**Background**

Many homes with hard floors want daily cleaning but won't pay for a mapping robot. We need a cheap robot vacuum cleaner that also mops, for sale through general retailers. It works alone in furnished rooms and is emptied and charged by hand. We expect to sell 100,000 a year.

**Goals**

- Sweep, vacuum and wipe in one pass. Pick up sand, crumbs and rice grains from a path at least 250 mm wide.
- Hold at least 200 ml of dust and 60 ml of water; together they may weigh 0.15 kg.
- Travel at 0.15 m/s or more and clean for 90 minutes on a charge, within a 15 W rating.
- Turn away from furniture after light contact, and stop at stairs from any direction.
- Start from a control on the robot, from our infrared remote or from a phone.
- Let the owner empty the dust and refill the water without tools, wash the filter, and change the battery with a screwdriver.

**Constraints**

- The body is round and 300 mm across. With everything fitted, the robot is at most 380 mm long and passes under furniture 60 mm off the floor.
- Mass is at most 1.5 kg, without dust and water.
- It charges overnight from our 5 V, 1 A USB lead, which ends in a 5.5 x 2.1 mm barrel plug, centre positive.
- The front takes a 60 N kick, the start control a 50 N thumb, and anything hinged open a 6 N push at its far edge.
- No finger can reach the fan, even with the dust container out.
- Purchase price decides the sale, so cost matters more than features.

# The design

## What 60 mm of headroom leaves

I set the belly 7 mm above the floor and the top at 52 mm. Between them stand a 2 mm floor, a dust box from z 9 to z 49.5 with its cover, and a 2 mm lid. Nothing large can be stacked, so the layout is a contest for floor area.

The laden robot weighs about 1.35 kg, or 13.2 N. The filled tank rests on its own wet cloth with about 1.5 N. At a friction of 0.6 the cloth drags with 0.9 N. I allow 0.5 N more for the dry cloth, caster and scraper, so the wheels must push with 1.4 N.

## Who gets the floor area

| Choice | Taken | Alternative, and why it loses |
|---|---|---|
| Pick-up | Open slot, two side brushes | A 30 mm roller needs a sixth motor, and its tunnel takes about 35 x 80 x 12 = 34 ml from the dust box. Hard floors don't need it. |
| Water | Tank clipped on behind | Inside the body, 70 ml would come out of the dust box's 240 and leave 170, below target. |
| Wheel axis | 64 mm behind centre | On the centre line, the gear cases cut about 45 ml off the box's ends and leave 195 ml. |
| Wheel reduction | Three stages | Two stages of 9.4:1 need a 94-tooth wheel, 47 mm across, larger than the 42 mm road wheel. |
| Brush drive | A motor for each | One motor needs a crossed belt over 149 mm, past the caster and under the board. |

The rear wheel axis has a price: when the robot turns on the spot, its nose swings on a radius of 64 + 152 = 216 mm.

## Getting a rice grain up the throat

The side brushes turn inward and bring dirt to a slot 70 mm wide. Their tips run on a 67 mm radius about centres 149 mm apart, which sweeps 283 mm.

The slot is 15 mm long at the floor but narrows to a 6 mm throat. I expect about 3.3 l/s, still to be measured. Through 6 x 70 mm that is 8 m/s; through the full slot it would be 3 m/s. A rice grain falls at about 6 m/s, so the throat has to be narrow. A chimney inside the box keeps the dirt from falling back.

A washable mesh and fleece come next, then a 56 mm impeller at 12,000 rpm. Its tip runs at 35 m/s, so ρu² is 1,490 Pa. Backward-curved blades give about half of that, some 700 Pa. A cross of webs divides the duct's mouth into slots under 4 mm high, and the exhaust slots are 3.2 mm wide.

## Wheel and brush torque

**Wheels.** Pinions of 10 teeth drive 44, 44 and 46 teeth: 89:1. The motor's 8,000 rpm becomes 90 rpm, or 0.2 m/s. Its 0.8 mN m becomes 0.8 x 89 x 0.9³ = 52 mN m, against the 1.4 / 2 x 21 = 15 mN m needed. At a peak of 150 mN m the last mesh carries 150 / 11.5 = 13 N. On 3 mm of face at module 0.5 that is about 30 MPa, half of what acetal yields at. The rated 50 mN m gives 10 MPa; the life of the acetal teeth and of the PA6 wheel they drive is to be tested. If half of the remaining 11.7 N is on the tyres, a grip of 0.5 gives 2.9 N, twice the drag.

**Brushes.** 44/10 and 72/10 give 32:1, so 158 rpm and 15 mN m. Three tips dragging at 0.05 N each need 3 x 0.05 x 67 = 10 mN m.

Axles run in plain greased bearings. One gear case serves both wheel drives, turned over. Each geared motor's boss locates it and so sets its mesh.

## Touching furniture, and being kicked

The bumper slides 3.5 mm on two 6 mm posts and can yaw, so that a flank hit can also reach a switch. Two springs return it with 1.1 N, rising to 1.7 N. The robot arrives with ½ x 1.35 x 0.2² = 27 mJ and the springs take about 5 mJ, so a head-on touch drives the bumper home. That brings its pushers to 5.3 mm from the line of the switches' holes, just where the latest lever trips. Nothing is left for tolerances: the bumper needs more travel, or the switches a narrower trip range.

If one post takes the whole 60 N, 6 mm above the chassis floor, it sees 360 N mm and about 17 MPa; ABS yields at about 40.

The button stops on the shell after 1 mm, before its switch bottoms. Two legs pass the load through the board to props on the chassis: 50 N on 15 mm² is 3.3 MPa, a twelfth of that yield.

The lid hangs on two swan-neck arms hidden under the front panel. A 6 N push at the far edge acts 230 mm from the necks' lowest section. It puts 6 x 230 / 2 = 690 N mm on each 16 x 3.6 mm neck, about 20 MPa. Off centre, one neck takes more; all of it would be 40 MPa, where ABS yields.

## Materials and processes at 100,000 a year

| Pieces | Material | Process, and what it asks |
|---|---|---|
| Chassis, shell, panel, lid, bumper, strip, hatch, button, wheels, fan parts, retainer, filter frame | ABS | Injection moulded: mostly 2 mm walls, 1.2 mm ribs, draft from 0.6° |
| Dust box and cover, tank | Clear ABS | Injection moulded; tank halves welded ultrasonically |
| Gear cases and lids, cluster gears, caster carrier | Acetal | Injection moulded; bearings in the moulding |
| Axle and brush gears | PA6 | Injection moulded, gated centrally for round teeth |
| Pinions | Brass | Turned and hobbed, pressed on knurled shafts |
| Brush hubs | PP | Injection moulded, drilled for tufts |
| Tyres, nozzle; caster roller | TPE; TPU | Injection moulded |
| Tank plug | Silicone | Pressed in a mould |
| Inlay; button face | PC film; aluminium | Die cut; stamped |
| Springs | Stainless steel | Coiled |
| Filters, cloths, wicks, gaskets, pads | Felt, fabric, foam | Die cut |
| Main board | FR4 | Etched and reflowed; parts with pins in holes soldered afterwards |

PA6 gears run in acetal cases, a pair that slides well. PA6 swells in room air, so those gears start with more backlash.

I buy the motors, battery, switches, jack, sensors, connectors, pins, magnets, tufts, hook patches, washers and screws.

## Power and wiring

Two 18650 cells give 7.4 V and 3 Ah. With every motor at rated torque the robot draws 1.5 A, or 11 W, and runs for 3 / 1.5 = 2 h. Cells of 2 Ah would stop after 80 minutes, 10 short of the target. The spare half hour is for the pack's cut-off and wear, and for more drop sensors. A step-up charger gives the pack 0.5 A and takes 8.4 x 0.5 / (5 x 0.9) = 0.93 A from the lead. The jack fits the lead's 5.5 x 2.1 mm plug and is wired centre positive.

A rocker switch breaks the battery feed. Looms run round both sides of the dust well in forks, and none crosses a moving joint. Each kind of lead has its own connector series or number of ways, so only left and right twins can be swapped.

## Building it and opening it again

Wheel drives, fan, caster and the halves of the brush drives are built first; their screws go in from above. Bumper strip and board follow. The top shell closes with six screws from below, then bumper, battery, brushes, cloths and tank go on.

The owner opens the lid and lifts out the dust box. The tank and brushes pull off. The battery is behind a hatch with one screw.

## Check against the brief

| Target | Verdict |
|---|---|
| 300 mm round, 380 long, 60 high | Met: 300, 336, 52.5 mm |
| 1.5 kg | About 1.2 kg estimated; to be weighed |
| 250 mm path | Met: 283 mm |
| Sweep, vacuum and wipe in one pass | Provided; the wet cloth wipes the middle 195 mm |
| Sand, crumbs, rice | To be tested |
| 200 ml dust, 60 ml water, 0.15 kg | Volumes met: about 240 and 70 ml. Grit heaped above the chimney's mouth can fall back, but some 120 ml lie below it, and the 80 g that 0.15 kg leaves beside the water is only about 50 ml of grit. Of crumbs, at about 0.4 g/ml, it is 200 ml, which stand above the mouth: to be tested for falling back when the fan stops and when the box is lifted out; load within the drive's margin |
| 0.15 m/s; 15 W | Met at rated load: 0.2 m/s, 11 W |
| 90 minutes | Met at full rated load with a new pack: 3 / 1.5 h = 120 minutes |
| Turn after light contact | Not assured head-on until travel or switches change; flank hits to be tested |
| Stairs from any direction | Missed at grazing angles and in reverse |
| Button, remote, phone | Provided; range to be tested |
| Emptying, washing, battery | Met |
| Overnight charge from the lead | A little over 6 h; 0.93 A of the lead's 1 A if the charger is 90 % efficient, to be measured |
| 60 N kick | Posts hold; bumper and strip to be tested |
| 50 N thumb | Legs hold; pressing at the edge to be tested |
| 6 N on the open lid | Necks hold a centred push; an off-centre one has to be worked out, and the necks thickened if it fails; cradles to be tested |
| Fan out of reach | Met: slots under 4 mm |
| Low price | Not costed; parts, tooling and assembly have to be priced before release |

The weak spots follow from price and height. A single drop sensor sits at the front centre, so a wheel reaches the edge first when the path is more than about 61° off square, and nothing looks behind. Suction of 700 Pa suits hard floors, not carpet. The wheels have no suspension, and an adult must not stand on the robot. The cloths' drag and the wicks' flow need a prototype.

The model that follows has none of these changes yet, and all three hold up its release. The first two alter mouldings, and so does more bumper travel.

1. Put a drop sensor near the rim ahead of each wheel and another behind it, to see a stair before the wheel gets there. Places and stopping distance have to be worked out; four modules add to the price.
2. Carry an adult's weight past the cells to the floor through ribs on the deck and battery bay. Their size has to be worked out and load-tested.
3. Give the bumper more travel, or its switches a narrower trip range, so that a head-on touch trips every switch with room for tolerances.

design.py (build123d, millimetres) builds the pieces and their assembly, and ends with product, the parts list, where each made piece names the folder of its shop programs. Its other words: bodies: what moves as one, the first standing still; joins: how the copies of a body hold; joints: a tree, each at 0 in the pose drawn; after: joints that move first; holds_by: the pair that keeps a setting, or hand, or load; stops: copies that meet at the end of a range; couples: gears, screws, belts and cables; followers: pushed along until they touch; rolls: how it runs on the floor; springs: their two ends; cables: drawn only; order: each copy with the way it comes from, and how far; show: about six seconds of the product at work; comes_out: pulls right out; along: threaded on before the wire is fixed; bends: pressed aside as the other moves; limbs: a latch, tab or flap that bends as part of its piece; yearly: how many are made in a year; spec: the ratings, loads, sizes and flows of such a product; drives: what moves each axis; tools: tool points with their payload. Part 1 of 3:

FILE: design.py
"""Slim round robot vacuum and mop, 300 mm. +x is forward and +y is the robot's left."""

import math

from build123d import *


# Mouldings
WALL, THIN, RIB = 2, 1.5, 1.2
DRAFT, LEAST_DRAFT = 1, 0.6
GAP = 0.3  # between mouldings that meet at a seam
RUN = 0.2  # on the diameter of a moulded bearing
LEAD, LIP_TAPER = 0.3, 14  # lead-in chamfers, and the taper of locating lips
GATE_WELL, VESTIGE = 0.6, 0.5  # between faces that seat or run, what is left of a gate lies in a well
CLUSTER_GATE, CLUSTER_GATE_D, BIN_GATE = (4.5, 0), 1.2, (14, 0)

# Body
RADIUS, TOP = 150, 52
BELLY, SKIRT = 7, 14  # heights of the underside and of the side wall's lower edge
FLOOR = BELLY + WALL
FLAT_R, RIM_R, RIM_Z = 132, RADIUS - GAP, 12.8  # the underside slopes up from FLAT_R to the rim
NOSE_R = 143.5  # the chassis behind the bumper
DECK, DECK_R = 48.5, 137.3
CEILING = DECK - WALL
SHOULDER, CREST = (149.4, 50), (140.4, 51.7)  # (radius, height) round the rim
UNDER_SHOULDER, UNDER_CREST = (147.4, 48.3), (141, 49.6)
SHOULDER_R = 2.2
SHELL_END, BUMPER_END, END_LEAN = 19.8, 26.2, 0.5
NOTCH_W = 24.6
PILLARS = [(-1, 127), (107.5, 66.5), (-68, 56)]  # each with its mirror image
PILLAR_TOP, PILLAR_D, PILLAR_BORE = 34, 9.6, 6.4

# Tapping screws: diameter, length, pilot hole, clearance hole
TINY, SMALL, MEDIUM, LARGE = (1.6, 9, 1.2, 2), (2.2, 6.5, 1.7, 2.4), (2.6, 8, 2, 2.8), (2.9, 9.5, 2.3, 3.2)
WASHER_BORE, WASHER_D, WASHER_T = 2.7, 8, 0.8

# Lid, front panel and button
LID_R, BEVEL_W, BEVEL_H = 135, 2.4, 1.6
SEAM_X, LID_END, INLAY_END, INLAY_T = 85, 84.1, 117.7, 0.3
ARCS, ARC_SPAN, GRIP_RIBS, GRIP_SPAN = (33, 42, 51), 124, 8, 8.5
BUTTON_R, FACE_R, FACE_T, COLLAR_R = 22.25, 21.6, 0.5, 24.2
CROWN, BUTTON_SEAT, BUTTON_FOOT, STEM_D = 51.9, 50.9, 49.6, 4
BUTTON_PLAY, BUTTON_TRAVEL, TACT_TRAVEL = 0.3, 1, 1  # the switch makes after 0.3, and the button stops on the shell before the switch bottoms
BUTTON_STOP_D, RIM_ROOM, LEGS = 11.5, 1.8, [(SEAM_X, 7), (SEAM_X, -7)]
HINGE_X, HINGE_Y, HINGE_Z, LID_SWING = 95, 72, 48, 100
ARM_W, ARM_T, CHEEK_W, PIVOT_D, PIVOT_L = 16, 3.6, 2, 3.6, 2.6
STOP_W, STOP_Z, STOP_TOP, STOP_FRONT, GUSSET_L = 23, 45, 38, 8.2, 20
BRACKET_W = ARM_W + 2 * (CHEEK_W + PIVOT_L + GAP + 1.8)
REMOTE, REMOTE_WINDOW, LENS_TOP, LENS_REACH = (110.5, 18), 11, 51.1, 6  # the remote's receiver looks through the inlay, which passes infrared
PANEL_SCREWS, CUP_Z = [(92, 52), (92, -52), (125, 0)], 43.3
MAGNET_X, MAGNET_D, MAGNET_T = -122, 6, 2
BUTTON_SPRING = dict(wire=0.4, outer=7.5, active_coils=4, free_length=11, fitted_length=5.8)
SPRING_TOP = BUTTON_SEAT - 0.8
SPRING_SEAT = SPRING_TOP - BUTTON_SPRING["fitted_length"]

# Bumper
BUMPER_TRAVEL, BOSS_R, BOSS_ANGLES = 3.5, 143.6, (-72, -27, 27, 72)
BUMPER_OUT = 2  # its springs hold it this far ahead of the body's circle
STRIP_TOP = SKIRT + WALL
GUIDE, GUIDE_D = (122, 36), 6
FRONT_WALL_R, LEDGE_R, LEDGE_X, SHOE_R, SHOE_X = 139.7, 139.4, 35, 130, 38  # the strip's ends ride between the chassis and the top shell
SPRING_X, SPRING_Y = 124, 22
BUMPER_SPRING = dict(wire=0.3, outer=5, active_coils=8, free_length=20, fitted_length=14)
STRIP_MID = SKIRT + WALL / 2
SWITCH, SWITCH_SIZE, SWITCH_HOLES = (112.75, 51.5), (6.5, 12.8, 5.8), (-1.75, 3.25)
SWITCH_TAGS = {"C": -5, "NO": 0, "NC": 5}  # a KW10's tags, from the lever's hinge
# a KW10's lever trips 5.3 to 8.3 from the line of its holes; the pusher runs from 8.8 to 5.3
LEVER_PIVOT, LEVER_L, LEVER_T, LEVER_OPEN = (3.4, -5.5), 13, 0.2, 17.5
PUSHER_Y, PUSHER_R, HEEL_Y = 57, 1.5, 61.5
PUSHER_X = SWITCH[0] + LEVER_PIVOT[0] + (PUSHER_Y - SWITCH[1] - LEVER_PIVOT[1]) * math.tan(math.radians(LEVER_OPEN)) + (PUSHER_R + LEVER_T / 2) / math.cos(math.radians(LEVER_OPEN))
HEEL_X = PUSHER_X + 3

# Underside
SLOT_X, SLOT_L, SLOT_W, SLOT_R = 41.5, 15, 70, 4
THROAT_L = 6  # the air rises through it at 8 m/s, which lifts grit and rice
THROAT_X = SLOT_X - (SLOT_L - THROAT_L) / 2
GRILLE_X, GRILLE_L, GRILLE_W, GRILLE_PITCH, GRILLE_SLOTS = -67, 16.5, 3.2, 6.4, 11
HATCH_X, HATCH_W, HATCH_SCREW_X, HATCH_SEAT = -87, 84, -141, 13.2
TAB_Y, TAB_W, TAB_REACH, HATCH_POCKET = 25, 9, 2.5, (11.4, 8.4)
ROCKER, ROCKER_Z, ROCKER_POCKET = (-95.5, 59), 12.5, (23, 16.5)
SENSOR_X, SENSOR_SIZE, SENSOR_EAR, SENSOR_SEAT = 115, (18, 11), 11, 13.8
JACK_X, JACK_Z, JACK_HOLE, JACK_PLATE_W, JACK_PLATE_TOP = -20, 23.5, 6.3, 15.5, 31
JACK_FACE, JACK_SIZE, JACK_AXIS, JACK_PINS = 146.3, (9, 14.4, 11), 6.5, (13.7, 7.7, 10.7)  # a DC-005, its pins upward
SPRUE = (5, 0)
PEG, PEG_D, PEG_TOP = (-104, 84), 6, 16.8
PEG_SEAT, PEG_TILT, TONGUE_W, BARB = 14.3, 2, 2.4, 0.6
CASTER_X, CASTER_R, CASTER_TRAIL, ROLLER_D, ROLLER_W = 84, 17.5, 7, 15, 12
CASTER_ROOF, CASTER_STEM, CASTER_TOP, AXLE_L = 17.8, 6, 26, 18

# Battery: two 18650 cells
BAY_X, BAY_L, BAY_W, BAY_ROOF = -111.25, 41.5, 80, 31.8
PACK_X, PACK_Z, CELL_D, PACK_W, PACK_ROOM = -112, 11, 18.6, 70, (39, 71)  # the room takes a sleeved 2S pack of up to 38 x 70; the pad's grip keeps a smaller one still
PACK_Y = (PACK_ROOM[1] - BAY_W) / 2
PACK_LEAD, PACK_PLUG_TOP = (-101.5, PACK_Y + PACK_W / 2 + 4), 18
LOOM_SLOT, LOOM_SLOT_Y = (14, 12), 33  # in the bay's roof: a JST VH 3-way plug passes, with its latch
PAD_T = 3

# Gears, all of one module, and greased
MODULE, SHIFT, BACKLASH = 0.5, 0.35, 0.1
PINION_TEETH, CLUSTER_TEETH, AXLE_TEETH, BRUSH_TEETH = 10, 44, 46, 72
FACE, PINION_FACE, CLUSTER_WEB, SHAFT_D = 3, 4.2, 1.6, 2
# ISO 2338 pins, 0.5 over or under in length: each is pressed into its case to a set height, and has room beyond both ends
PIN_D, PIN_PRESS, PIN_SEAT, PIN_ROOM, PIN_LEAD, LONG_PIN, SHORT_PIN = 2, 1.95, 2.05, 0.6, 0.4, 18, 12
BRASS_KNURL, PLASTIC_KNURL = 2.02, 2.05  # over the motor shafts' knurls
PINION_L, PINION_LEAD = 4, 0.2
PINION_TIP = MODULE * (PINION_TEETH / 2 + SHIFT + 0.9)
MESH_IN = 0.07  # the acetal wheels' centres are this much closer, since the teeth push the gears apart in their bearings
STAGE = MODULE * (CLUSTER_TEETH + PINION_TEETH) / 2 - MESH_IN
AXLE_STAGE, BRUSH_STAGE = (MODULE * (teeth + PINION_TEETH) / 2 for teeth in (AXLE_TEETH, BRUSH_TEETH))  # the nylon wheels swell into mesh in room air
FLAT_BOSS, CAN_BOSS, BOSS_PLAY = 6, 6.4, 0.05  # a geared motor's boss locates it, and so sets its pinion's mesh

# Wheel drives; along the axle, sizes count from the gear case's inner face
WHEEL_X, WHEEL_D, WHEEL_W, TRACK, CASE_Y = -64, 42, 14, 194, 71
HUB_D, TREAD_RIBS = 36, 24
WHEEL_AT = TRACK / 2 - WHEEL_W / 2 - CASE_Y
CASE_HALF, CASE_FRONT, CASE_DEPTH = 13.8, 52, 13.5
CLUSTER_PINS = (AXLE_STAGE + STAGE, AXLE_STAGE)
CLUSTER_LEVELS, AXLE_LEVEL, WHEEL_PIN_FOOT = (2.3, 5.9), 9.5, -2.5
PIN_BOSS_END = WHEEL_PIN_FOOT - PIN_ROOM - RIB
WHEEL_MOTOR_X, WHEEL_MOTOR_HOLES = AXLE_STAGE + 2 * STAGE, 12.3
CASE_SCREWS = [(-10.3, 10.3), (-10.3, -10.3), (48.5, 9.3), (48.5, -9.3)]
EAR_SCREWS, EAR_AT, EAR_T = (-18, 56.2), 7, 2.6
JOURNAL_D, STUB_D, FLATS_D, FLATS_AF, AXLE_END = 8, 4.7, 7, 5, 26

# Brush drives
BRUSH, WELL_R, WELL_FLOOR_R, SPIGOT_R, DISH_R, DISH_H = (77, 74.5), 27.5, 16.5, 14.8, 6.3, 0.6
BRUSH_SHAFT_D, BRUSH_SHAFT_AF, BRUSH_SHAFT_END = 4.5, 3.2, 7
BRUSH_HEADING, BRUSH_LID, BRUSH_LEVEL, BRUSH_JOURNAL = 120, 28.5, 19.5, 6
BRUSH_MOTOR_X, BRUSH_CASE_R = BRUSH_STAGE + STAGE, (20.5, 13)
BRUSH_EARS = [(-24.6, 0), (24, 20), (24, -20)]
BRUSH_PIN_FOOT, BRUSH_BOSS_END, BRUSH_DOWEL = 16.3, 14.7, 2.4
CAN_D, CAN_HOLES, BRUSH_MOTOR_L, FAN_MOTOR_L = 24.4, 17, 12.5, 18.5
BRUSH_HUB_R, TUFTS, TUFT_D, TUFT_L, TUFT_DROOP, TUFT_ROOT = 12, 3, 2.4, 61, 15, (6.5, 8.6)
CATCH_Z, CATCH_R, CATCH_W = 10.5, 1.75, 2.2  # the notches in the brush's shaft, and the hub's catch

BIN_CORNERS, BIN_R, BIN_TOP = [(-11, 54), (6, 80), (40, 80), (56, 54)], 10, 48
BIN_REAR, BIN_FRONT = BIN_CORNERS[0][0], BIN_CORNERS[-1][0]
BIN_END = BIN_CORNERS[1][1]
LATCH_X, LATCH_W, BLADE_W, HOOK_W, HOOK_Z, DETENT_W, DETENT_Z = 23, 21, 10.5, 5, 38, 9, 33.2
HOOK_X, DETENT_X = LATCH_X - (LATCH_W - BLADE_W) / 2, LATCH_X + (LATCH_W - DETENT_W) / 2
LATCH_IN, LATCH_OUT, POCKET_Y, DETENT_Y = (BIN_END + out for out in (1.4, 2.8, 3.2, 3.7))
STEP_X, STEP_W, STEP_Z, CHIMNEY_TOP = 20.5, 83, 18.1, 31
RETAINER_TOP, RETAINER_SCREWS = 15.3, [(26, -28), (26, 0), (26, 28)]
INLET_T, OUTLET_T, FAN_PAD_T, FAN_PAD_GAP = 4, 3, 2, 1.4
FILTER_X, FILTER_W, FILTER_TOP, FLEECE_T, FRAME_T, MESH_SEAT = -2, 93.4, 45, 2, 2.4, 0.7
FLEECE_W, FLEECE_RIBS, FILTER_KEY = 92.6, (-31, -10, 10, 31), (1.4, 12)
FILTER_T = FLEECE_T + FRAME_T
FILTER_H = FILTER_TOP - FLOOR - THIN
MOUTH_X, MOUTH_W, MOUTH_Z = -12.35, 56, (34.5, 43.1)
MOUTH_MID, WEDGE = sum(MOUTH_Z) / 2, 6  # the box's rear wall and the fan's mouth lean, so that the box leaves the gasket in its first 9 of lift
FAN_X, FAN_FLOOR, FAN_COVER, FAN_SEAT = -50, 17, 33, 29.5
IMPELLER_R, BLADES, EYE_R, SPIRAL_R, SPIRAL_GROWTH = 28, 14, 22, 30, 10
IMPELLER_HUB = (FAN_SEAT + 2, FAN_SEAT + 8)
PLATE_ROOT = 2  # the impeller's back plate thickens toward its skirt, where the spinning blades bend it
PLENUM_X, PLENUM_W = (-88, -15.2), 81
FAN_PLATE = (PLENUM_X[0] - FAN_X, PLENUM_X[1] - FAN_X + 0.8, PLENUM_W / 2 + 1)  # rear, front, half width
FAN_POSTS = [(FAN_X + x, y) for x in (-30, 29.5) for y in (-35, 35)]

# Main board
BOARD_X, BOARD_L, BOARD_W, BOARD_R, BOARD_Z, BOARD_T = 93, 64, 80, 2, 31, 1.6
BOARD_SCREWS = [(x, y) for x in (67, 104) for y in (-26, 26)]
BOARD_TOP, TACT_H = BOARD_Z + BOARD_T, 5
SOCKET_Y = BOARD_W / 2 - 5.2
TRUNK_Y, FORKS_X = 91, (7, 39)
# each kind of lead has its own JST series or number of ways, so that its plug mates with no other kind's socket
SOCKETS = {"battery": (68, 1, 3, "VH"), "rocker": (79.2, 1, 2, "VH"), "jack": (88.6, 1, 2, "ZE"), "left wheel": (98.4, 1, 2, "PH"),
           "left brush": (108.2, 1, 2, "GH"), "left bump": (118, 1, 2, "SH"), "fan": (68, -1, 2, "XH"), "right wheel": (78.8, -1, 2, "PH"),
           "right brush": (88.6, -1, 2, "GH"), "drop": (106, -1, 3, "PH"), "right bump": (118, -1, 2, "SH")}  # x, side, ways, series
# the leads' pitch, and how far out and up they leave the plug
JST = {"VH": (3.96, 13, 3.8), "XH": (2.5, 8.5, 3.4), "PH": (2, 6.6, 2.6), "ZE": (1.5, 7.5, 2.6), "GH": (1.25, 6.6, 1.9), "SH": (1, 6.4, 1.5)}
VH = JST["VH"]
MOUTHS = {"XH": 6.7, "PH": 4.4, "ZE": 5.5, "GH": 4.4, "SH": 4.4}  # how far out a socket's mouth lies
HOUSINGS = {"XH": (7.4, 7, 6.1, 5.7), "ZE": (7.5, 7.5, 5.8, 4.5), "GH": (5.75, 4.05, 4.25, 3.75), "SH": (4, 4.25, 2.9, 3)}  # a two-way socket's width, depth and height, and its plug's width
PIN_ROW, PIN_HOLES, PIN_TAIL = -2.5, {"VH": 1.7, "XH": 1}, 3.4  # these two series stand in holes; the rest are surface-mounted

# Water tank, of 70 ml
TANK_R, TANK_INNER_R, TANK_W, TANK_Z, TANK_TOP, TANK_WALL = 184, 151.4, 197, 4, 19, 1.4
TANK_SEAM = TANK_Z + TANK_WALL
PLUG, PLUG_HEADING, PLUG_R, PLUG_T, STRAP_W, STRAP_L, BAR_W, BAR_L = (-165.5, -35.4), -72, 11.4, 2.2, 10, 29, 14, 4.5
SEAT_RIBS, SCOOP_X, SCOOP_R, SCOOP_DEPTH = (12.5, 16, 19.5, 23), -15, 13, 2.2
PLUG_SEAT, FILLER_D, DIRECTOR = TANK_TOP - 0.8, 14, 0.4
VENT, VENT_SIZE, DOWEL, RING_MARK = (-157, 48.5), (16, 11), (-132, 95.6), (-148, -88)
WICK, WICK_D, AIR_INLET = (-155, 22), 4, (VENT[0], VENT[1] + 2.4)
PATCH_SIZE, PATCH_T, TANK_PATCHES = (24, 19), 0.8, [(-170, 0), (-143.5, 87), (-143.5, -87)]

# Dry cloth
DRY_CLOTH_X, DRY_CLOTH, HOOK_STRIP, CLOTH_SEAT = -14.5, (71, 160, 5), (20, 160), (-50, 30.5)
PILE = 0.2  # the cloth is this much thicker than its room: it wipes, and leaves the weight on the wheels
HOOK_STRIP_T = BELLY - DRY_CLOTH[2] + PILE


# Features that the pieces share

def level(z):
    return Plane.XY.offset(z)


def both(*spots):
    """Each spot and its mirror image across the centre line."""
    return [(x, side * y) for x, y in spots for side in (1, -1)]


def polar(r, angle):
    return r * math.cos(math.radians(angle)), r * math.sin(math.radians(angle))


def drafted(part, to, angle=LEAST_DRAFT, mode=Mode.ADD):
    """Extrudes the pending sketch up or down to a level. Its walls lean in by the draft on the way."""
    solids = []
    for face in part.pending_faces:
        start = face.center().Z
        prism = Solid.extrude(face, (0, 0, to - start))
        walls = [f for f in prism.faces() if abs(f.normal_at().Z) < 0.5]
        solids.append(prism.draft(walls, Plane((0, 0, start), z_dir=(0, 0, to - start)), angle))
    part.pending_faces, part.pending_face_planes = [], []
    add(solids, mode=mode)


def turned(*outline):
    """A solid of revolution about z, from its (radius, height) corners."""
    with BuildPart() as solid:
        with BuildSketch(Plane.XZ):
            Polygon(*outline, align=None)
        revolve()
    return solid.part


def posts(spots, d, root, tip, mode=Mode.ADD):
    """Round posts with draft, d across at their root."""
    lean = abs(tip - root) * math.tan(math.radians(LEAST_DRAFT))
    with Locations(*spots):
        add(turned((0, root), (d / 2, root), (d / 2 - lean, tip), (0, tip)), mode=mode)


def bores(spots, d, mouth, end, lead=LEAD, draft=0):
    """Holes with a lead-in at their mouth, where they are d across."""
    lean = abs(end - mouth) * math.tan(math.radians(draft))
    with Locations(*spots):
        add(turned((0, mouth), (d / 2 + lead, mouth), (d / 2, mouth + math.copysign(lead, end - mouth)), (d / 2 - lean, end), (0, end)), mode=Mode.SUBTRACT)


def pilots(spots, screw, mouth, end):
    """Cored holes for tapping screws."""
    bores(spots, screw[2] + 0.1, mouth, end, draft=LEAST_DRAFT)


def span(x0, x1, y0, y1, mode=Mode.ADD):
    """A rectangle between its edges."""
    with Locations(((x0 + x1) / 2, (y0 + y1) / 2)):
        Rectangle(abs(x1 - x0), abs(y1 - y0), mode=mode)


def block(x0, x1, y0, y1, z0, z1):
    return Solid.make_box(abs(x1 - x0), abs(y1 - y0), abs(z1 - z0), Plane((min(x0, x1), min(y0, y1), min(z0, z1))))


def prism(plane, width, *outline):
    """A profile on a plane, drawn out to both sides of it."""
    with BuildPart() as solid:
        with BuildSketch(plane):
            Polygon(*outline, align=None)
        extrude(amount=width / 2, both=True)
    return solid.part


def sector(start, end, mode):
    Polygon((0, 0), *(polar(2 * RADIUS, a) for a in (start, (start + end) / 2, end)), align=None, mode=mode)


def under_belly(rise=0):
    """All that lies below the underside, lifted by rise."""
    far = RADIUS + 5
    return turned((0, 0), (far, 0), (far, BELLY + rise + (far - FLAT_R) * (RIM_Z - BELLY) / (RIM_R - FLAT_R)), (FLAT_R, BELLY + rise), (0, BELLY + rise))


def bin_outline(grow=0):
    with BuildSketch() as outline:
        Polygon(*[(x, -y) for x, y in BIN_CORNERS], *BIN_CORNERS[::-1], align=None)
        fillet(outline.vertices(), BIN_R)
        if grow:
            offset(amount=grow)
    return outline.sketch


def slot_outline(grow=0):
    with BuildSketch() as outline:
        with Locations((SLOT_X, 0)):
            RectangleRounded(SLOT_L + 2 * grow, SLOT_W + 2 * grow, SLOT_R + grow)
    return outline.sketch


def throat_outline(grow=0):
    """The rear of the slot, which goes on up into the dust box"""
    with BuildSketch() as outline:
        add(slot_outline(grow))
        span(0, THROAT_X + THROAT_L / 2 + grow, -SLOT_W, SLOT_W, Mode.INTERSECT)
        fillet(outline.vertices().group_by(Axis.X)[-1], 1 + grow)
    return outline.sketch


def gear_outline(teeth):
    """Involute teeth of 20 degrees. Pinions are shifted out and have a gap on the x axis; wheels are shifted in and have a tooth there."""
    pinion, pressure = teeth == PINION_TEETH, math.radians(20)
    shift, pitch = SHIFT if pinion else -SHIFT, MODULE * teeth / 2
    base, root = pitch * math.cos(pressure), pitch + MODULE * (shift - 1.25)
    tip = PINION_TIP if pinion else pitch + MODULE * (shift + 1)
    involute = lambda a: math.tan(a) - a
    thick = MODULE * (math.pi / 2 + 2 * shift * math.tan(pressure)) - BACKLASH / 2
    half = lambda r: math.degrees(thick / (2 * pitch) + involute(pressure) - involute(math.acos(min(base / r, 1))))
    foot = max(base, root) if base - root > 0.2 else root
    edges = []
    for k in range(teeth):
        middle = (k + 0.5 * pinion) * 360 / teeth
        at = lambda r, side, turn=0: polar(r, middle + turn + side * half(r))
        for side in (-1, 1):
            edges.append(Edge.make_three_point_arc(at(foot, side), at((foot + tip) / 2, side), at(tip, side)))
            if foot > root:
                edges.append(Edge.make_line(at(root, side), at(foot, side)))
        edges += [Edge.make_line(at(tip, -1), at(tip, 1)), Edge.make_line(at(root, 1), at(root, -1, 360 / teeth))]
    return Face(Wire(edges))


def flatted(d, across, mode=Mode.ADD):
    """A round section with two flats."""
    with BuildSketch() as section:
        Circle(d / 2)
        Rectangle(d + 1, across, mode=Mode.INTERSECT)
    add(section.sketch, mode=mode)


def brush_frame(side):
    return Location((BRUSH[0], side * BRUSH[1], 0), (0, 0, side * BRUSH_HEADING))


def on_brush_drives(*spots):
    return [tuple((brush_frame(side) * Pos(*spot)).position)[:2] for side in (1, -1) for spot in spots]


def drive_frame(side):
    return Location((WHEEL_X, side * CASE_Y, WHEEL_D / 2), (-90 * side, 0, 0))


BUMPER_BOSSES = [(BUMPER_OUT + x, y) for x, y in (polar(BOSS_R, angle) for angle in BOSS_ANGLES)]
EAR_BOSSES = both(*[(WHEEL_X + x, CASE_Y + EAR_AT) for x in EAR_SCREWS])
SWITCH_PEGS, SWITCH_SCREWS = (both((SWITCH[0] + SWITCH_HOLES[0], SWITCH[1] + way * SWITCH_HOLES[1])) for way in (1, -1))
SWITCH_SEAT = STRIP_MID - SWITCH_SIZE[2] / 2
GUIDE_TOP = STRIP_TOP + GAP


# The skin

def make_chassis():
    root, lip = BELLY + 1, RADIUS - WALL - 0.4
    bay_front, ledge = BAY_X + BAY_L / 2, HATCH_W / 2 + GAP + WALL
    wheel_in, wheel_out, wheel_room = TRACK / 2 - WHEEL_W / 2 - THIN, TRACK / 2 + WHEEL_W / 2 + THIN, WHEEL_D / 2 + THIN
    with BuildPart() as hatch_opening:
        add(under_belly(WALL + GAP / 2))
        add(block(-RADIUS - 5, HATCH_X + GAP, -HATCH_W / 2 - GAP, HATCH_W / 2 + GAP, 0, 20), mode=Mode.INTERSECT)
    with BuildPart() as hatch_ledge:
        with BuildSketch(level(root)):
            Circle(lip - 0.2)
            span(-RADIUS, HATCH_X + GAP + WALL, -ledge, ledge, Mode.INTERSECT)
        extrude(amount=10)
        add(under_belly(2 * WALL), mode=Mode.INTERSECT)
        add(under_belly(WALL / 2), mode=Mode.SUBTRACT)
    with BuildPart() as chassis:
        # dished floor, with a lip that locates the top shell; cut back behind the bumper
        with BuildSketch(Plane.XZ):
            Polygon((0, BELLY), (FLAT_R, BELLY), (RIM_R, RIM_Z), (RIM_R, SKIRT), (lip, SKIRT), (lip, SKIRT + 2.5), (lip - 1.3, SKIRT + 2.5),
                    (lip - 1.3, SKIRT - GAP), (FLAT_R, FLOOR), (0, FLOOR), align=None)
        revolve()
        with BuildSketch():
            span(SHELL_END, RADIUS + 5, -RADIUS - 5, RADIUS + 5)
            Circle(NOSE_R, mode=Mode.SUBTRACT)
            with Locations(*[(x - BUMPER_TRAVEL / 2, y) for x, y in BUMPER_BOSSES]):
                SlotCenterToCenter(BUMPER_TRAVEL, 5.6)
        extrude(amount=20, mode=Mode.SUBTRACT)
        add(hatch_ledge.part)
        # front wall, open where the bumper's arms and bosses pass, and where its ends swing in
        with BuildSketch(level(root)):
            Circle(FRONT_WALL_R)
            Circle(FRONT_WALL_R - WALL, mode=Mode.SUBTRACT)
            for start, end in ((5, 31), (68, 180)):
                sector(start, end, Mode.SUBTRACT)
                sector(-end, -start, Mode.SUBTRACT)
        drafted(chassis, CEILING - 0.2)
        # wheel guards
        with BuildSketch(level(root)):
            for side in (1, -1):
                span(WHEEL_X - wheel_room - 1.7, WHEEL_X + wheel_room + 1.7, side * wheel_in, side * (wheel_out + 1.7))
                span(WHEEL_X - wheel_room, WHEEL_X + wheel_room, side * CASE_Y, side * wheel_out, Mode.SUBTRACT)
        drafted(chassis, WHEEL_D + 1)
        # battery bay
        with BuildSketch(level(root)):
            with Locations((BAY_X, 0)):
                RectangleRounded(BAY_L + 2 * WALL, BAY_W + 2 * WALL, 2 * WALL)
        drafted(chassis, BAY_ROOF + WALL)
        # exhaust plenum under the fan, with a notch for the motor's leads
        with BuildSketch(level(root)) as plenum:
            span(bay_front + 1, PLENUM_X[1], -PLENUM_W / 2, PLENUM_W / 2)
            span(bay_front, PLENUM_X[1] - THIN, THIN - PLENUM_W / 2, PLENUM_W / 2 - THIN, Mode.SUBTRACT)
            span(FAN_X - 3.5, FAN_X + 3.5, -PLENUM_W, 0, Mode.SUBTRACT)
            span(bay_front, PLENUM_X[0] + 1.5, -PLENUM_W, PLENUM_W, Mode.SUBTRACT)
        drafted(chassis, FAN_FLOOR - FAN_PAD_GAP)
        # domes over the brush wells, the caster and the rocker
        with Locations(*both(BRUSH)):
            add(turned((0, root), (WELL_R + 2.2, root), (WELL_FLOOR_R + 0.6, STRIP_TOP), (0, STRIP_TOP)))
        posts([(CASTER_X, 0)], 2 * (CASTER_R + THIN + WALL), root, CASTER_ROOF + WALL)
        posts([(CASTER_X, 0)], CASTER_STEM + 2 * WALL, CASTER_ROOF, CASTER_TOP - GAP)
        with BuildSketch(level(root)):
            with Locations(ROCKER):
                RectangleRounded(ROCKER_POCKET[0] + 2 * THIN, ROCKER_POCKET[1] + 2 * THIN, 1 + THIN)
        drafted(chassis, ROCKER_Z + THIN, DRAFT)
        with BuildSketch(level(root)):
            with Locations((SENSOR_X, 0)):
                SlotOverall(SENSOR_SIZE[0] + 3, SENSOR_SIZE[1] + 3, rotation=90)
        drafted(chassis, SENSOR_SEAT)
        # jack plate, and a cradle that ends below the jack's pins
        with BuildSketch(level(SKIRT)):
            Circle(RIM_R)
            Circle(RIM_R - WALL - 0.6, mode=Mode.SUBTRACT)
            span(JACK_X - JACK_PLATE_W / 2, JACK_X + JACK_PLATE_W / 2, 0, RADIUS, Mode.INTERSECT)
        drafted(chassis, JACK_PLATE_TOP)
        jack_back, jack_half = JACK_FACE - JACK_SIZE[1], JACK_SIZE[0] / 2
        with BuildSketch(level(root)):
            for side in (1, -1):
                span(JACK_X + side * jack_half, JACK_X + side * (jack_half + THIN), jack_back - THIN, JACK_FACE - 4)
                span(JACK_X + side * (jack_half - WALL), JACK_X + side * jack_half, jack_back - THIN, jack_back)
        drafted(chassis, JACK_Z + 1)
        with BuildSketch(level(root)):
            for y in (jack_back + 2.5, JACK_FACE - 5.5):
                span(JACK_X - jack_half - 0.5, JACK_X + jack_half + 0.5, y - 0.7, y + 0.7)
        drafted(chassis, JACK_Z + JACK_AXIS - JACK_SIZE[2])
        with BuildSketch(level(JACK_PLATE_TOP)):
            span(JACK_X - jack_half - GAP, JACK_X + jack_half + GAP, JACK_FACE - 3, JACK_FACE + 0.15)
        drafted(chassis, JACK_Z - 6, mode=Mode.SUBTRACT)
        # forks that carry the looms, and stops that keep the dust box against its outlet gasket
        forks = both(*[(x, TRUNK_Y) for x in FORKS_X])
        with BuildSketch(level(root)):
            with Locations(*forks):
                Rectangle(1.9, 12)
        drafted(chassis, CEILING - 0.6)
        with BuildSketch(level(CEILING)):
            with Locations(*forks):
                Rectangle(4, 5.8)
        drafted(chassis, 35, mode=Mode.SUBTRACT)
        with Locations(*both((BIN_FRONT + 1.3, STEP_W / 2 + 4))):
            add(turned((0, root), (1.55, root), (1.5, FLOOR + 4), (0.7, FLOOR + 6), (0, FLOOR + 6)))
        # rails under the bumper's arms, ledges under its ends, stops that spare its switches, and spring pockets
        with BuildSketch(level(root)):
            with Locations(*both(*[(GUIDE[0] + 2, GUIDE[1] + y) for y in (-5.5, 0, 5.5)])):
                Rectangle(18, RIB)
        drafted(chassis, SKIRT - 0.1)
        with BuildSketch(level(root)):
            Circle(NOSE_R - 0.2)
            Circle(LEDGE_R, mode=Mode.SUBTRACT)
            span(SHELL_END + WALL, LEDGE_X, -RADIUS, RADIUS, Mode.INTERSECT)
        drafted(chassis, SKIRT - 0.1)
        with BuildSketch(level(root)):
            with Locations(*both((HEEL_X - BUMPER_TRAVEL - 3, HEEL_Y))):
                Rectangle(6, THIN)
        drafted(chassis, GUIDE_TOP)
        with BuildSketch(level(root)):
            with Locations(*both((SPRING_X + 1.5, SPRING_Y))):
                Rectangle(6, BUMPER_SPRING["outer"] + 2.8)
            with Locations(*both((SPRING_X + 3, SPRING_Y))):
                Rectangle(6, BUMPER_SPRING["outer"] + 0.3, mode=Mode.SUBTRACT)
        drafted(chassis, STRIP_MID + 3.5)
        # pillars and bosses
        posts(both(*PILLARS), PILLAR_D, root, PILLAR_TOP + 1)
        posts(both(PEG), PEG_D + RUN + 2 * THIN, root, PEG_SEAT)
        posts(SWITCH_PEGS, 3.6, root, SWITCH_SEAT)
        posts(SWITCH_PEGS, TINY[3] - 0.1, SWITCH_SEAT, SWITCH_SEAT + 3)
        bosses = [(FAN_POSTS, 5.6, FAN_COVER, MEDIUM), (on_brush_drives(*BRUSH_EARS), 5.6, BRUSH_LID, MEDIUM), (EAR_BOSSES, 5.6, WHEEL_D / 2 - EAR_T / 2, MEDIUM),
                  (BOARD_SCREWS, 5.6, BOARD_Z, MEDIUM), (RETAINER_SCREWS, 4.4, RETAINER_TOP - THIN, SMALL), ([(SENSOR_X + SENSOR_EAR, 0)], 4.4, SENSOR_SEAT, SMALL),
                  (SWITCH_SCREWS, 3.6, SWITCH_SEAT, TINY), (both(GUIDE), GUIDE_D, GUIDE_TOP, MEDIUM)]
        for spots, d, top, screw in bosses:
            posts(spots, d, root, top)
        with BuildSketch(level(root)):
            with Locations(*EAR_BOSSES):
                Rectangle(THIN, 12)
        drafted(chassis, WHEEL_D / 2 - EAR_T)
        # props under the board's switch, sockets that clock the brush cases, and room for the bosses of their pins
        posts(LEGS, 3.6, CASTER_ROOF + 1, BOARD_Z)
        posts(on_brush_drives((BRUSH_MOTOR_X, 0)), BRUSH_DOWEL + 3, root, STRIP_TOP)
        bores(on_brush_drives((BRUSH_MOTOR_X, 0)), BRUSH_DOWEL + RUN, STRIP_TOP, FLOOR, 0.5, LEAST_DRAFT)
        posts(on_brush_drives((BRUSH_STAGE, 0)), 5.2, STRIP_TOP, BRUSH_BOSS_END - RUN, Mode.SUBTRACT)
        posts([(HATCH_SCREW_X, 0)], 5.4, HATCH_SEAT, HATCH_SEAT + 8)
        # the underside: everything that shows from below
        add(under_belly(), mode=Mode.SUBTRACT)
        add(hatch_opening.part, mode=Mode.SUBTRACT)
        with BuildSketch(level(FLOOR + 0.5)):
            for side in (1, -1):
                Polygon(*[(PEG[0] + x, side * (PEG[1] + y)) for x, y in ((4, -3), (1, 7), (-4, 4), (-11, -13))], align=None)
        extrude(amount=BELLY - FLOOR - 0.5)
        # a sunk line round the dry cloth's place
        with BuildSketch(level(BELLY)):
            with Locations((sum(CLOTH_SEAT) / 2, 0)):
                RectangleRounded(CLOTH_SEAT[1] - CLOTH_SEAT[0], DRY_CLOTH[1], WALL)
                RectangleRounded(CLOTH_SEAT[1] - CLOTH_SEAT[0] - 2, DRY_CLOTH[1] - 2, 1, mode=Mode.SUBTRACT)
        extrude(amount=0.3, mode=Mode.SUBTRACT)
        with BuildSketch(level(FLOOR)):
            with Locations((BAY_X, 0)):
                RectangleRounded(BAY_L, BAY_W, WALL)
            with Locations((PACK_X - CELL_D / 2, BAY_W / 2), (PACK_X, BAY_W / 2)):
                Rectangle(RIB, 2 * (BAY_W - PACK_ROOM[1]), mode=Mode.SUBTRACT)
            with Locations(*both(*[(PACK_X + way * (PACK_ROOM[0] / 2 + 2), 10) for way in (1, -1)])):
                Rectangle(4, RIB, mode=Mode.SUBTRACT)
        drafted(chassis, BAY_ROOF, mode=Mode.SUBTRACT)
        with BuildSketch(level(FLOOR)):
            for side in (1, -1):
                span(bay_front - 1, HATCH_X + TAB_REACH + 1, side * TAB_Y - TAB_W / 2 - GAP, side * TAB_Y + TAB_W / 2 + GAP)
        extrude(amount=WALL, mode=Mode.SUBTRACT)
        with BuildSketch(level(FLOOR)):
            with Locations((HATCH_SCREW_X - 1.5, 0)):
                SlotOverall(*HATCH_POCKET)
        extrude(amount=HATCH_SEAT - FLOOR, mode=Mode.SUBTRACT)
        with Locations(*both(BRUSH)):
            add(turned((0, BELLY), (WELL_R, BELLY), (WELL_FLOOR_R, SKIRT), (SPIGOT_R + RUN, SKIRT), (SPIGOT_R + RUN, STRIP_TOP), (0, STRIP_TOP)), mode=Mode.SUBTRACT)
        posts([(CASTER_X, 0)], 2 * (CASTER_R + THIN), BELLY, CASTER_ROOF, Mode.SUBTRACT)
        bores([(CASTER_X, 0)], CASTER_STEM + RUN, CASTER_ROOF, CASTER_TOP, draft=LEAST_DRAFT)
        posts(both(*PILLARS), PILLAR_BORE, BELLY, PILLAR_TOP - WALL, Mode.SUBTRACT)
        bores(both(*PILLARS), LARGE[3], PILLAR_TOP - WALL, PILLAR_TOP)
        bores(both(*PILLARS), 6.2, PILLAR_TOP + 1, PILLAR_TOP)
        # the tank's sockets are eased toward the rear, so that its tail can ride up over a lip in the floor
        bores(both(PEG), PEG_D + RUN + 0.15, BELLY, PEG_SEAT, 0.5, LEAST_DRAFT)
        with Locations(*at(both(PEG), PEG_SEAT, Rot(0, PEG_TILT, 0))):
            Cylinder(PEG_D / 2, PEG_SEAT, align=(Align.CENTER, Align.CENTER, Align.MAX), mode=Mode.SUBTRACT)
        with BuildSketch(level(BELLY - 1)):
            with Locations(ROCKER):
                RectangleRounded(*ROCKER_POCKET, 1)
        drafted(chassis, ROCKER_Z, DRAFT, Mode.SUBTRACT)
        with BuildSketch(level(SENSOR_SEAT)):
            with Locations((SENSOR_X, 0)):
                SlotOverall(SENSOR_SIZE[0] + 0.4, SENSOR_SIZE[1] + 0.4, rotation=90)
        drafted(chassis, BELLY, mode=Mode.SUBTRACT)
        with BuildSketch(level(BELLY)):
            with Locations((SENSOR_X, 0)):
                SlotOverall(SENSOR_SIZE[0] + 2, SENSOR_SIZE[1] + 2, rotation=90)
        drafted(chassis, BELLY + 1, 45, Mode.SUBTRACT)
        with BuildSketch(level(ROCKER_Z)):
            with Locations(ROCKER):
                Rectangle(19.2, 12.9)  # cut-out for a KCD1 rocker switch
        extrude(amount=THIN, mode=Mode.SUBTRACT)
        with BuildSketch(level(BAY_ROOF)):
            with Locations((PACK_LEAD[0], LOOM_SLOT_Y)):
                RectangleRounded(*LOOM_SLOT, 1)
        extrude(amount=WALL, mode=Mode.SUBTRACT)
        # windows in the floor: suction slot, grille, wheels and gear cases
        with BuildSketch(level(BELLY)):
            add(slot_outline(RIB))
            with Locations((GRILLE_X, 0)), GridLocations(0, GRILLE_PITCH, 1, GRILLE_SLOTS):
                SlotOverall(GRILLE_L, GRILLE_W)
            for side in (1, -1):
                span(WHEEL_X - CASE_HALF - GAP, WHEEL_X + CASE_FRONT + GAP, side * (CASE_Y - GAP), side * (CASE_Y + CASE_DEPTH + THIN + GAP))
                span(WHEEL_X - 18.5, WHEEL_X + 18.5, side * (CASE_Y + CASE_DEPTH), side * (wheel_out - GAP))
        extrude(amount=WALL + 1, mode=Mode.SUBTRACT)
        with BuildSketch(level(BELLY)):
            with Locations((GRILLE_X, 0)):
                RectangleRounded(22, 80, WALL)
        extrude(amount=0.4, mode=Mode.SUBTRACT)
        # a well clears the gate under the dust box, so that the box stands flat
        posts([BIN_GATE], 5, FLOOR, FLOOR - GATE_WELL, Mode.SUBTRACT)
        # pilot holes, and the hole for a 5.5 x 2.1 barrel plug
        for spots, d, top, screw in bosses:
            pilots(spots, screw, top, max(BELLY + 1.2, top - 17.5))
        pilots([(HATCH_SCREW_X, 0)], SMALL, HATCH_SEAT, HATCH_SEAT + 6.5)
        with BuildSketch(Plane.XZ.offset(-JACK_FACE)):
            with Locations((JACK_X, JACK_Z)):
                Circle(JACK_HOLE / 2)
        extrude(amount=-6, mode=Mode.SUBTRACT)
    return chassis.part


SHELL_INSIDE = [(0, SKIRT), (RADIUS - WALL, SKIRT), UNDER_SHOULDER, UNDER_CREST, (DECK_R + 1, CEILING), (0, CEILING)]


def jack_notch():
    with BuildPart() as notch:
        with BuildSketch(level(SKIRT)):
            span(JACK_X - JACK_PLATE_W / 2 - 0.2, JACK_X + JACK_PLATE_W / 2 + 0.2, JACK_FACE - 2, RADIUS + 5)
        drafted(notch, JACK_PLATE_TOP + 0.2)
    return notch.part


def well_outline(grow=0):
    """The dust box's well: close in front, where the outlet gasket pushes the box, and with a pocket for each latch."""
    with BuildSketch() as outline:
        with Locations((RUN - 2 * GAP, 0)):
            add(bin_outline(2 * GAP + grow))
        with Locations((LATCH_X, 0)):
            Rectangle(LATCH_W + 2 * (2 * GAP + grow), 2 * (POCKET_Y + grow))
    return outline.sketch

def make_top_shell():
    with BuildPart() as front:
        with BuildSketch(Plane.XZ):
            Polygon((SHELL_END, SKIRT), (RADIUS + 5, SKIRT), (RADIUS + 5, TOP), (SHELL_END - END_LEAN, TOP), align=None)
        extrude(amount=RADIUS + 5, both=True)
        Cylinder(DECK_R, 3 * TOP, mode=Mode.SUBTRACT)
    with BuildPart() as notch_floor:
        add(turned((DECK_R, CEILING), (RADIUS - 1.6, CEILING), (RADIUS - 1.6, DECK + 0.5), (UNDER_CREST[0], UNDER_CREST[1] + 1)))
        add(block(-RADIUS, 0, -NOTCH_W / 2 - WALL, NOTCH_W / 2 + WALL, 0, TOP), mode=Mode.INTERSECT)
    with BuildPart() as shell:
        # deck, rim and side wall; the bumper takes their place in front
        with BuildSketch(Plane.XZ) as section:
            Polygon(*SHELL_INSIDE[1:], (0, DECK), (DECK_R + 0.2, DECK), CREST, SHOULDER, (RADIUS, SKIRT), align=None)
            fillet(section.vertices().sort_by_distance((*SHOULDER, 0))[0], SHOULDER_R)
            fillet(section.vertices().sort_by_distance((*UNDER_SHOULDER, 0))[0], WALL / 2)
            fillet(section.vertices().sort_by_distance((*CREST, 0))[0], 1)
        revolve()
        add(front.part, mode=Mode.SUBTRACT)
        add(notch_floor.part)
        add(block(-RADIUS, -LID_R, -NOTCH_W / 2, NOTCH_W / 2, DECK, TOP), mode=Mode.SUBTRACT)
        add(jack_notch(), mode=Mode.SUBTRACT)
        # well for the dust box, open behind for the fan's duct
        with BuildSketch(level(CEILING)):
            add(well_outline(1.7))
            add(well_outline(), mode=Mode.SUBTRACT)
            span(BIN_REAR - 5, BIN_REAR + 5, -MOUTH_W / 2 - 5, MOUTH_W / 2 + 5, Mode.SUBTRACT)
        drafted(shell, STRIP_TOP + 0.5)
        with BuildSketch(level(CEILING)):
            add(well_outline())
            with Locations((REMOTE[0] + 2, REMOTE[1])):
                RectangleRounded(14.5, REMOTE_WINDOW, 2)
        extrude(amount=WALL, mode=Mode.SUBTRACT)
        # each pocket's outer wall ends where the cover's detent clicks under it
        for side in (1, -1):
            add(block(LATCH_X - LATCH_W, LATCH_X + LATCH_W, side * (POCKET_Y - 0.4), side * (POCKET_Y + 3), 0, DETENT_Z + 0.4), mode=Mode.SUBTRACT)
        # stiffening ribs, and ribs that bear on the jack and on the wheel drives
        with BuildSketch(level(CEILING)):
            for side in (1, -1):
                span(-112 - RIB / 2, -112 + RIB / 2, 0, side * 72)
                span(-30, 62, side * 120 - RIB / 2, side * 120 + RIB / 2)
        drafted(shell, CEILING - 4)
        with BuildSketch(level(UNDER_CREST[1])):
            with Locations((JACK_X, JACK_FACE - 3.5)):
                Rectangle(7, THIN)
        drafted(shell, JACK_Z + JACK_AXIS + 0.1)
        with BuildSketch(level(CEILING)):
            with Locations(*both((WHEEL_X + 6, CASE_Y + CASE_DEPTH + THIN / 2))):
                Rectangle(32, THIN)
        drafted(shell, WHEEL_D / 2 + CASE_HALF + 0.1)
        # baffles behind the bumper's gaps, which hold its ends down
        with BuildSketch(level(CEILING)):
            Circle(DECK_R - RUN)
            Circle(DECK_R - RUN - 1.8, mode=Mode.SUBTRACT)
            span(SHELL_END - 8, LEDGE_X, -RADIUS, RADIUS, Mode.INTERSECT)
        drafted(shell, GUIDE_TOP)
        # bosses for the chassis screws, cups for the panel, and the magnet's seat
        posts(both(*PILLARS), 6.2, CEILING, PILLAR_TOP)
        pilots(both(*PILLARS), LARGE, PILLAR_TOP, CEILING)
        posts(PANEL_SCREWS, 8, CEILING, CUP_Z)
        posts(PANEL_SCREWS, 5, DECK, CUP_Z + 1.7, Mode.SUBTRACT)
        bores(PANEL_SCREWS, SMALL[3], CUP_Z, DECK)
        posts([(MAGNET_X, 0)], MAGNET_D + 3, CEILING, CEILING - 1.2)
        bores([(MAGNET_X, 0)], MAGNET_D + 0.1, DECK, DECK - MAGNET_T - 0.1)
        # the rim of the spring's cup stops the button, and its legs take the load through the board to the chassis
        posts([(SEAM_X, 0)], BUTTON_STOP_D, CEILING, SPRING_SEAT - WALL)
        posts([(SEAM_X, 0)], BUTTON_STOP_D, DECK, SPRING_TOP - BUTTON_TRAVEL)
        posts(LEGS, 3.4, CEILING, BOARD_TOP + 0.1)
        posts([(SEAM_X, 0)], BUTTON_SPRING["outer"] + 0.7, SPRING_TOP - BUTTON_TRAVEL, SPRING_SEAT, Mode.SUBTRACT)
        bores([(SEAM_X, 0)], STEM_D + 0.8, SPRING_SEAT, SPRING_SEAT - WALL)
        # room for the button's rim and key, when it is pressed at its edge
        with BuildSketch(level(DECK)):
            with Locations((SEAM_X, 0)):
                Circle(BUTTON_R + 1)
                Circle(BUTTON_R - RIB - 1, mode=Mode.SUBTRACT)
            span(SEAM_X + BUTTON_R, SEAM_X + COLLAR_R + 0.5, -WALL, WALL)
        extrude(amount=BUTTON_FOOT - RIM_ROOM - DECK, mode=Mode.SUBTRACT)
        # a ribbed bracket for each of the lid's arms: cradles for the pivots, a tray for the gussets, and ledges that the stop bar meets from below
        slot_rear, slot_front = LID_END - ARM_T - 2 * GAP, HINGE_X + STOP_FRONT + 0.4
        for y in (HINGE_Y, -HINGE_Y):
            across = lambda x0, x1, width, z0, z1: block(x0, x1, y - width / 2, y + width / 2, z0, z1)
            add(across(slot_rear - GUSSET_L - WALL, slot_front + THIN, BRACKET_W, STOP_Z, DECK))
            add(across(HINGE_X - PIVOT_D, HINGE_X + PIVOT_D, BRACKET_W, DECK, TOP - WALL - 0.1))
            with BuildSketch(level(STOP_Z)):
                for side in (1, -1):
                    span(slot_rear - 3, slot_front + THIN, y + side * (BRACKET_W / 2 - RIB), y + side * BRACKET_W / 2)
            drafted(shell, STOP_Z - 4)
            for x0, width, z0 in ((slot_rear - GUSSET_L, ARM_W, CEILING + 0.1), (slot_rear, ARM_W, 0), (HINGE_X - 4.4, ARM_W + 2 * CHEEK_W, 0), (HINGE_X + 4.4, STOP_W + RUN, 0)):
                add(across(x0, slot_front, width + 2 * RUN, z0, TOP), mode=Mode.SUBTRACT)
            with BuildSketch(Plane.XZ.offset(-y)):
                with Locations((HINGE_X, HINGE_Z + 2)):
                    SlotCenterToCenter(4, PIVOT_D + RUN, rotation=90)
            extrude(amount=ARM_W / 2 + CHEEK_W + PIVOT_L + GAP, both=True, mode=Mode.SUBTRACT)
    return shell.part


def top_plate():
    """The bevelled disc that the lid and the front panel are cut from."""
    return turned((0, TOP - WALL), (LID_R - 2.8, TOP - WALL), (LID_R - 1.8, DECK), (LID_R, DECK), (LID_R, TOP - BEVEL_H), (LID_R - BEVEL_W, TOP), (0, TOP))


def arm_envelope():
    """The width of a hinge arm, which narrows downward from the pivots."""
    with BuildPart() as envelope:
        with BuildSketch(Plane.YZ.offset(LID_END - 5)):
            Polygon((-ARM_W / 2, TOP), (-ARM_W / 2, HINGE_Z), (0.2 - ARM_W / 2, HINGE_Z - 18), (ARM_W / 2 - 0.2, HINGE_Z - 18), (ARM_W / 2, HINGE_Z), (ARM_W / 2, TOP), align=None)
        extrude(amount=25)
    return envelope.part


def stop_face(z):
    """The x, at a height, of the face that lies level under the bracket when the lid is fully open."""
    swing = math.radians(LID_SWING)
    return HINGE_X + (HINGE_Z - STOP_Z + (z - HINGE_Z) * math.cos(swing)) / math.sin(swing)


def hinge_arm():
    """A swan neck that swings round the front panel's edge, with a stop bar at its knee"""
    inner, r, stop_foot = HINGE_X - LID_END, PIVOT_D / 2, STOP_TOP - 3.4
    with BuildPart() as arm:
        with BuildSketch(Plane.XZ):
            with Locations((HINGE_X, HINGE_Z)):
                Circle(inner + ARM_T)
                knee = STOP_TOP - HINGE_Z
                Polygon((-20, -20), (6, -20), (6, knee), (ARM_T + 0.25, knee), (ARM_T + 0.1, r), (0.25, r), (0.25, 0), (-20, 0), align=None, mode=Mode.INTERSECT)
            with BuildSketch(mode=Mode.SUBTRACT):
                with Locations((HINGE_X, HINGE_Z)):
                    Circle(inner)
                    Polygon((-20, -20), (0, -20), (0.25, 0), (-20, 0), align=None, mode=Mode.INTERSECT)
            span(LID_END - ARM_T, LID_END, HINGE_Z, TOP - 1)
        extrude(amount=ARM_W, both=True)
        add(arm_envelope(), mode=Mode.INTERSECT)
        add(prism(Plane.XZ, STOP_W, (stop_face(STOP_TOP), STOP_TOP), (stop_face(stop_foot), stop_foot), (HINGE_X + STOP_FRONT - 0.1, STOP_TOP - 2), (HINGE_X + STOP_FRONT, STOP_TOP)))
        # each pivot stands on a cheek, which gives it its whole section at the root
        for side in (1, -1):
            with BuildSketch(Plane.XZ.offset(side * ARM_W / 2)):
                with Locations((HINGE_X, HINGE_Z)):
                    Circle(r)
            extrude(amount=side * (CHEEK_W + PIVOT_L))
            add(block(HINGE_X, HINGE_X + ARM_T + 0.1, side * ARM_W / 2, side * (ARM_W / 2 + CHEEK_W), HINGE_Z - r, HINGE_Z + r))
            add(block(HINGE_X + 0.25, HINGE_X + ARM_T + 0.1, side * (ARM_W / 2 - 0.5), side * ARM_W / 2, HINGE_Z - r, HINGE_Z))
        # gussets that spread the arm's moment into the lid
        for y in (1 - ARM_W / 2, 0, ARM_W / 2 - 1):
            root, under = LID_END - ARM_T, TOP - WALL
            add(prism(Plane.XZ.offset(y), RIB, (root + 1, under + 0.5), (root + 1, under - 3), (root - 2, under - 3), (root - GUSSET_L, under - 0.4), (root - GUSSET_L, under + 0.5)))
    return arm.part


def make_lid():
    with BuildPart() as lid:
        add(top_plate())
        with BuildSketch():
            span(LID_END, RADIUS, -RADIUS, RADIUS)
            with Locations((SEAM_X, 0)):
                Circle(COLLAR_R + 0.4)
        extrude(amount=TOP, mode=Mode.SUBTRACT)
        # three raised arcs behind the button
        with BuildSketch(Plane((SEAM_X, 0, TOP), x_dir=(*polar(1, 180 - ARC_SPAN / 2), 0), z_dir=(*polar(1, 90 - ARC_SPAN / 2), 0))):
            with Locations(*[(r, -0.55) for r in ARCS]):
                Circle(1)
        revolve(axis=Axis((SEAM_X, 0, 0), (0, 0, 1)), revolution_arc=ARC_SPAN)
        with Locations(*both((0, HINGE_Y))):
            add(hinge_arm())
        # grip ribs on the bevel, in the notch
        with PolarLocations(0, GRIP_RIBS, start_angle=180 - GRIP_SPAN / 2, angular_range=GRIP_SPAN, endpoint=True):
            add(prism(Plane.XZ, RIB, (LID_R - 0.1, TOP - BEVEL_H), (LID_R - 0.1, TOP - 1), (LID_R - THIN, TOP - 0.1), (LID_R - BEVEL_W, TOP - 0.1)))
        # room for a fingernail under the edge, in the notch
        add(block(-LID_R - 1, 4 - LID_R, 2 - NOTCH_W / 2, NOTCH_W / 2 - 2, DECK, DECK + 1.3), mode=Mode.SUBTRACT)
        # ribs that meet the deck when the lid is leant on, ribs that push the dust box home, and the magnet's seat
        with BuildSketch(level(TOP - WALL)):
            with Locations((-40, 0), (-85, 0)):
                Rectangle(1, 190)
            with Locations(*both((15, 95))):
                Rectangle(111, 1)
        extrude(amount=DECK + 0.2 - TOP + WALL)
        with BuildSketch(level(TOP - WALL)):
            with Locations(*both((LATCH_X, 45))):
                Rectangle(40, 1)
        extrude(amount=BIN_TOP + THIN - TOP + WALL)
        posts([(MAGNET_X, 0)], MAGNET_D + 2.4, TOP - WALL, DECK + 0.1)
        bores([(MAGNET_X, 0)], MAGNET_D + 0.1, DECK + 0.1, DECK + 0.1 + MAGNET_T, 0.2)
    return lid.part


def make_front_panel():
    with BuildPart() as panel:
        add(top_plate())
        add(block(SEAM_X, RADIUS, -RADIUS, RADIUS, 0, TOP), mode=Mode.INTERSECT)
        add(block(SEAM_X, INLAY_END, -RADIUS, RADIUS, TOP - INLAY_T, TOP), mode=Mode.SUBTRACT)
        # edge rib, which turns inward on each side of the lid's arms
        with BuildSketch(level(DECK)):
            span(SEAM_X, SEAM_X + RIB, -HINGE_Y - 22, HINGE_Y + 22)
            with Locations(*both((SEAM_X + 2.5, HINGE_Y))):
                Rectangle(5, ARM_W + 2 * (2 * GAP + RIB))
                Rectangle(5, ARM_W + 4 * GAP, mode=Mode.SUBTRACT)
        extrude(amount=TOP - WALL - DECK)
        # collar that traps the button's flange, with a keyway
        posts([(SEAM_X, 0)], 2 * COLLAR_R, DECK, TOP)
        with Locations((SEAM_X, 0)):
            add(turned((0, DECK), (BUTTON_R + 1, DECK), (BUTTON_R + 1, BUTTON_SEAT), (BUTTON_R + 0.2, BUTTON_SEAT), (BUTTON_R + 0.2, TOP), (0, TOP)), mode=Mode.SUBTRACT)
        add(block(SEAM_X + BUTTON_R, SEAM_X + COLLAR_R + 0.5, -1.7, 1.7, DECK, BUTTON_SEAT - GAP), mode=Mode.SUBTRACT)
        # the remote's window, and screw bosses
        bores([REMOTE], REMOTE_WINDOW, TOP - WALL, TOP)
        posts(PANEL_SCREWS, 4.6, TOP - WALL, CUP_Z + 1.7)
        pilots(PANEL_SCREWS, SMALL, CUP_Z + 1.7, TOP - 1.6)
    return panel.part


def make_inlay():
    with BuildPart() as inlay:
        with BuildSketch():
            Circle(LID_R - BEVEL_W)
            span(SEAM_X + 0.1, INLAY_END - 0.2, -RADIUS, RADIUS, Mode.INTERSECT)
            with Locations((SEAM_X, 0)):
                Circle(COLLAR_R + 0.2, mode=Mode.SUBTRACT)
        extrude(amount=INLAY_T)
    return inlay.part


def make_button():
    with BuildPart() as button:
        with BuildSketch(Plane.XZ):
            Polygon((0, BUTTON_SEAT), (BUTTON_R - RIB, BUTTON_SEAT), (BUTTON_R - RIB, BUTTON_FOOT), (BUTTON_R + 0.8, BUTTON_FOOT), (BUTTON_R + 0.8, BUTTON_SEAT),
                    (BUTTON_R, BUTTON_SEAT), (BUTTON_R, CROWN - GAP), (BUTTON_R - GAP, CROWN), (0, CROWN), align=None)
        revolve()
        # ribbed pad for the spring and the stop, key and hollow stem
        with BuildSketch(level(BUTTON_SEAT)):
            Circle(BUTTON_STOP_D / 2)
            with PolarLocations(12.5, 6):
                Rectangle(18, 0.9)
        extrude(amount=SPRING_TOP - BUTTON_SEAT)
        tip = BOARD_TOP + TACT_H + BUTTON_PLAY
        add(block(BUTTON_R, COLLAR_R, -1.5, 1.5, BUTTON_FOOT, BUTTON_SEAT - GAP - 0.1))
        posts([(0, 0)], STEM_D + 0.1, BUTTON_SEAT, tip)
        bores([(0, 0)], 1.9, CROWN, tip + THIN, 0.1, LEAST_DRAFT)
    return button.part


def make_button_face():
    with BuildPart() as face:
        with BuildSketch():
            Circle(FACE_R)
        extrude(amount=FACE_T)
    return face.part


BUMPER_INSIDE = [(0, SKIRT), (RADIUS - WALL, SKIRT), UNDER_SHOULDER, (CREST[0], UNDER_CREST[1]), (0, UNDER_CREST[1])]


def make_bumper():
    with BuildPart() as bumper:
        with BuildSketch(Plane.XZ.shift_origin((BUMPER_OUT, 0, 0))) as section:
            Polygon(*BUMPER_INSIDE[1:4], CREST, SHOULDER, (RADIUS, SKIRT), align=None)
            fillet(section.vertices().sort_by_distance((*SHOULDER, 0))[0], SHOULDER_R)
            fillet(section.vertices().sort_by_distance((*UNDER_SHOULDER, 0))[0], WALL / 2)
        revolve(axis=Axis((BUMPER_OUT, 0, 0), (0, 0, 1)))
        with BuildSketch(Plane.XZ):
            Polygon((-RADIUS - 5, SKIRT), (BUMPER_END, SKIRT), (BUMPER_END + END_LEAN, TOP), (-RADIUS - 5, TOP), align=None)
        extrude(amount=RADIUS + 5, both=True, mode=Mode.SUBTRACT)
        # bosses for the strip, tied to the wall
        posts(BUMPER_BOSSES, 5, UNDER_CREST[1], STRIP_TOP)
        with BuildSketch(level(UNDER_CREST[1])):
            for angle in BOSS_ANGLES:
                with Locations((BUMPER_OUT, 0)), Locations(polar(BOSS_R + 3.3, angle)):
                    Rectangle(3.8, 1.7, rotation=angle)
        drafted(bumper, STRIP_TOP)
        pilots(BUMPER_BOSSES, SMALL, STRIP_TOP, STRIP_TOP + 16)
    return bumper.part
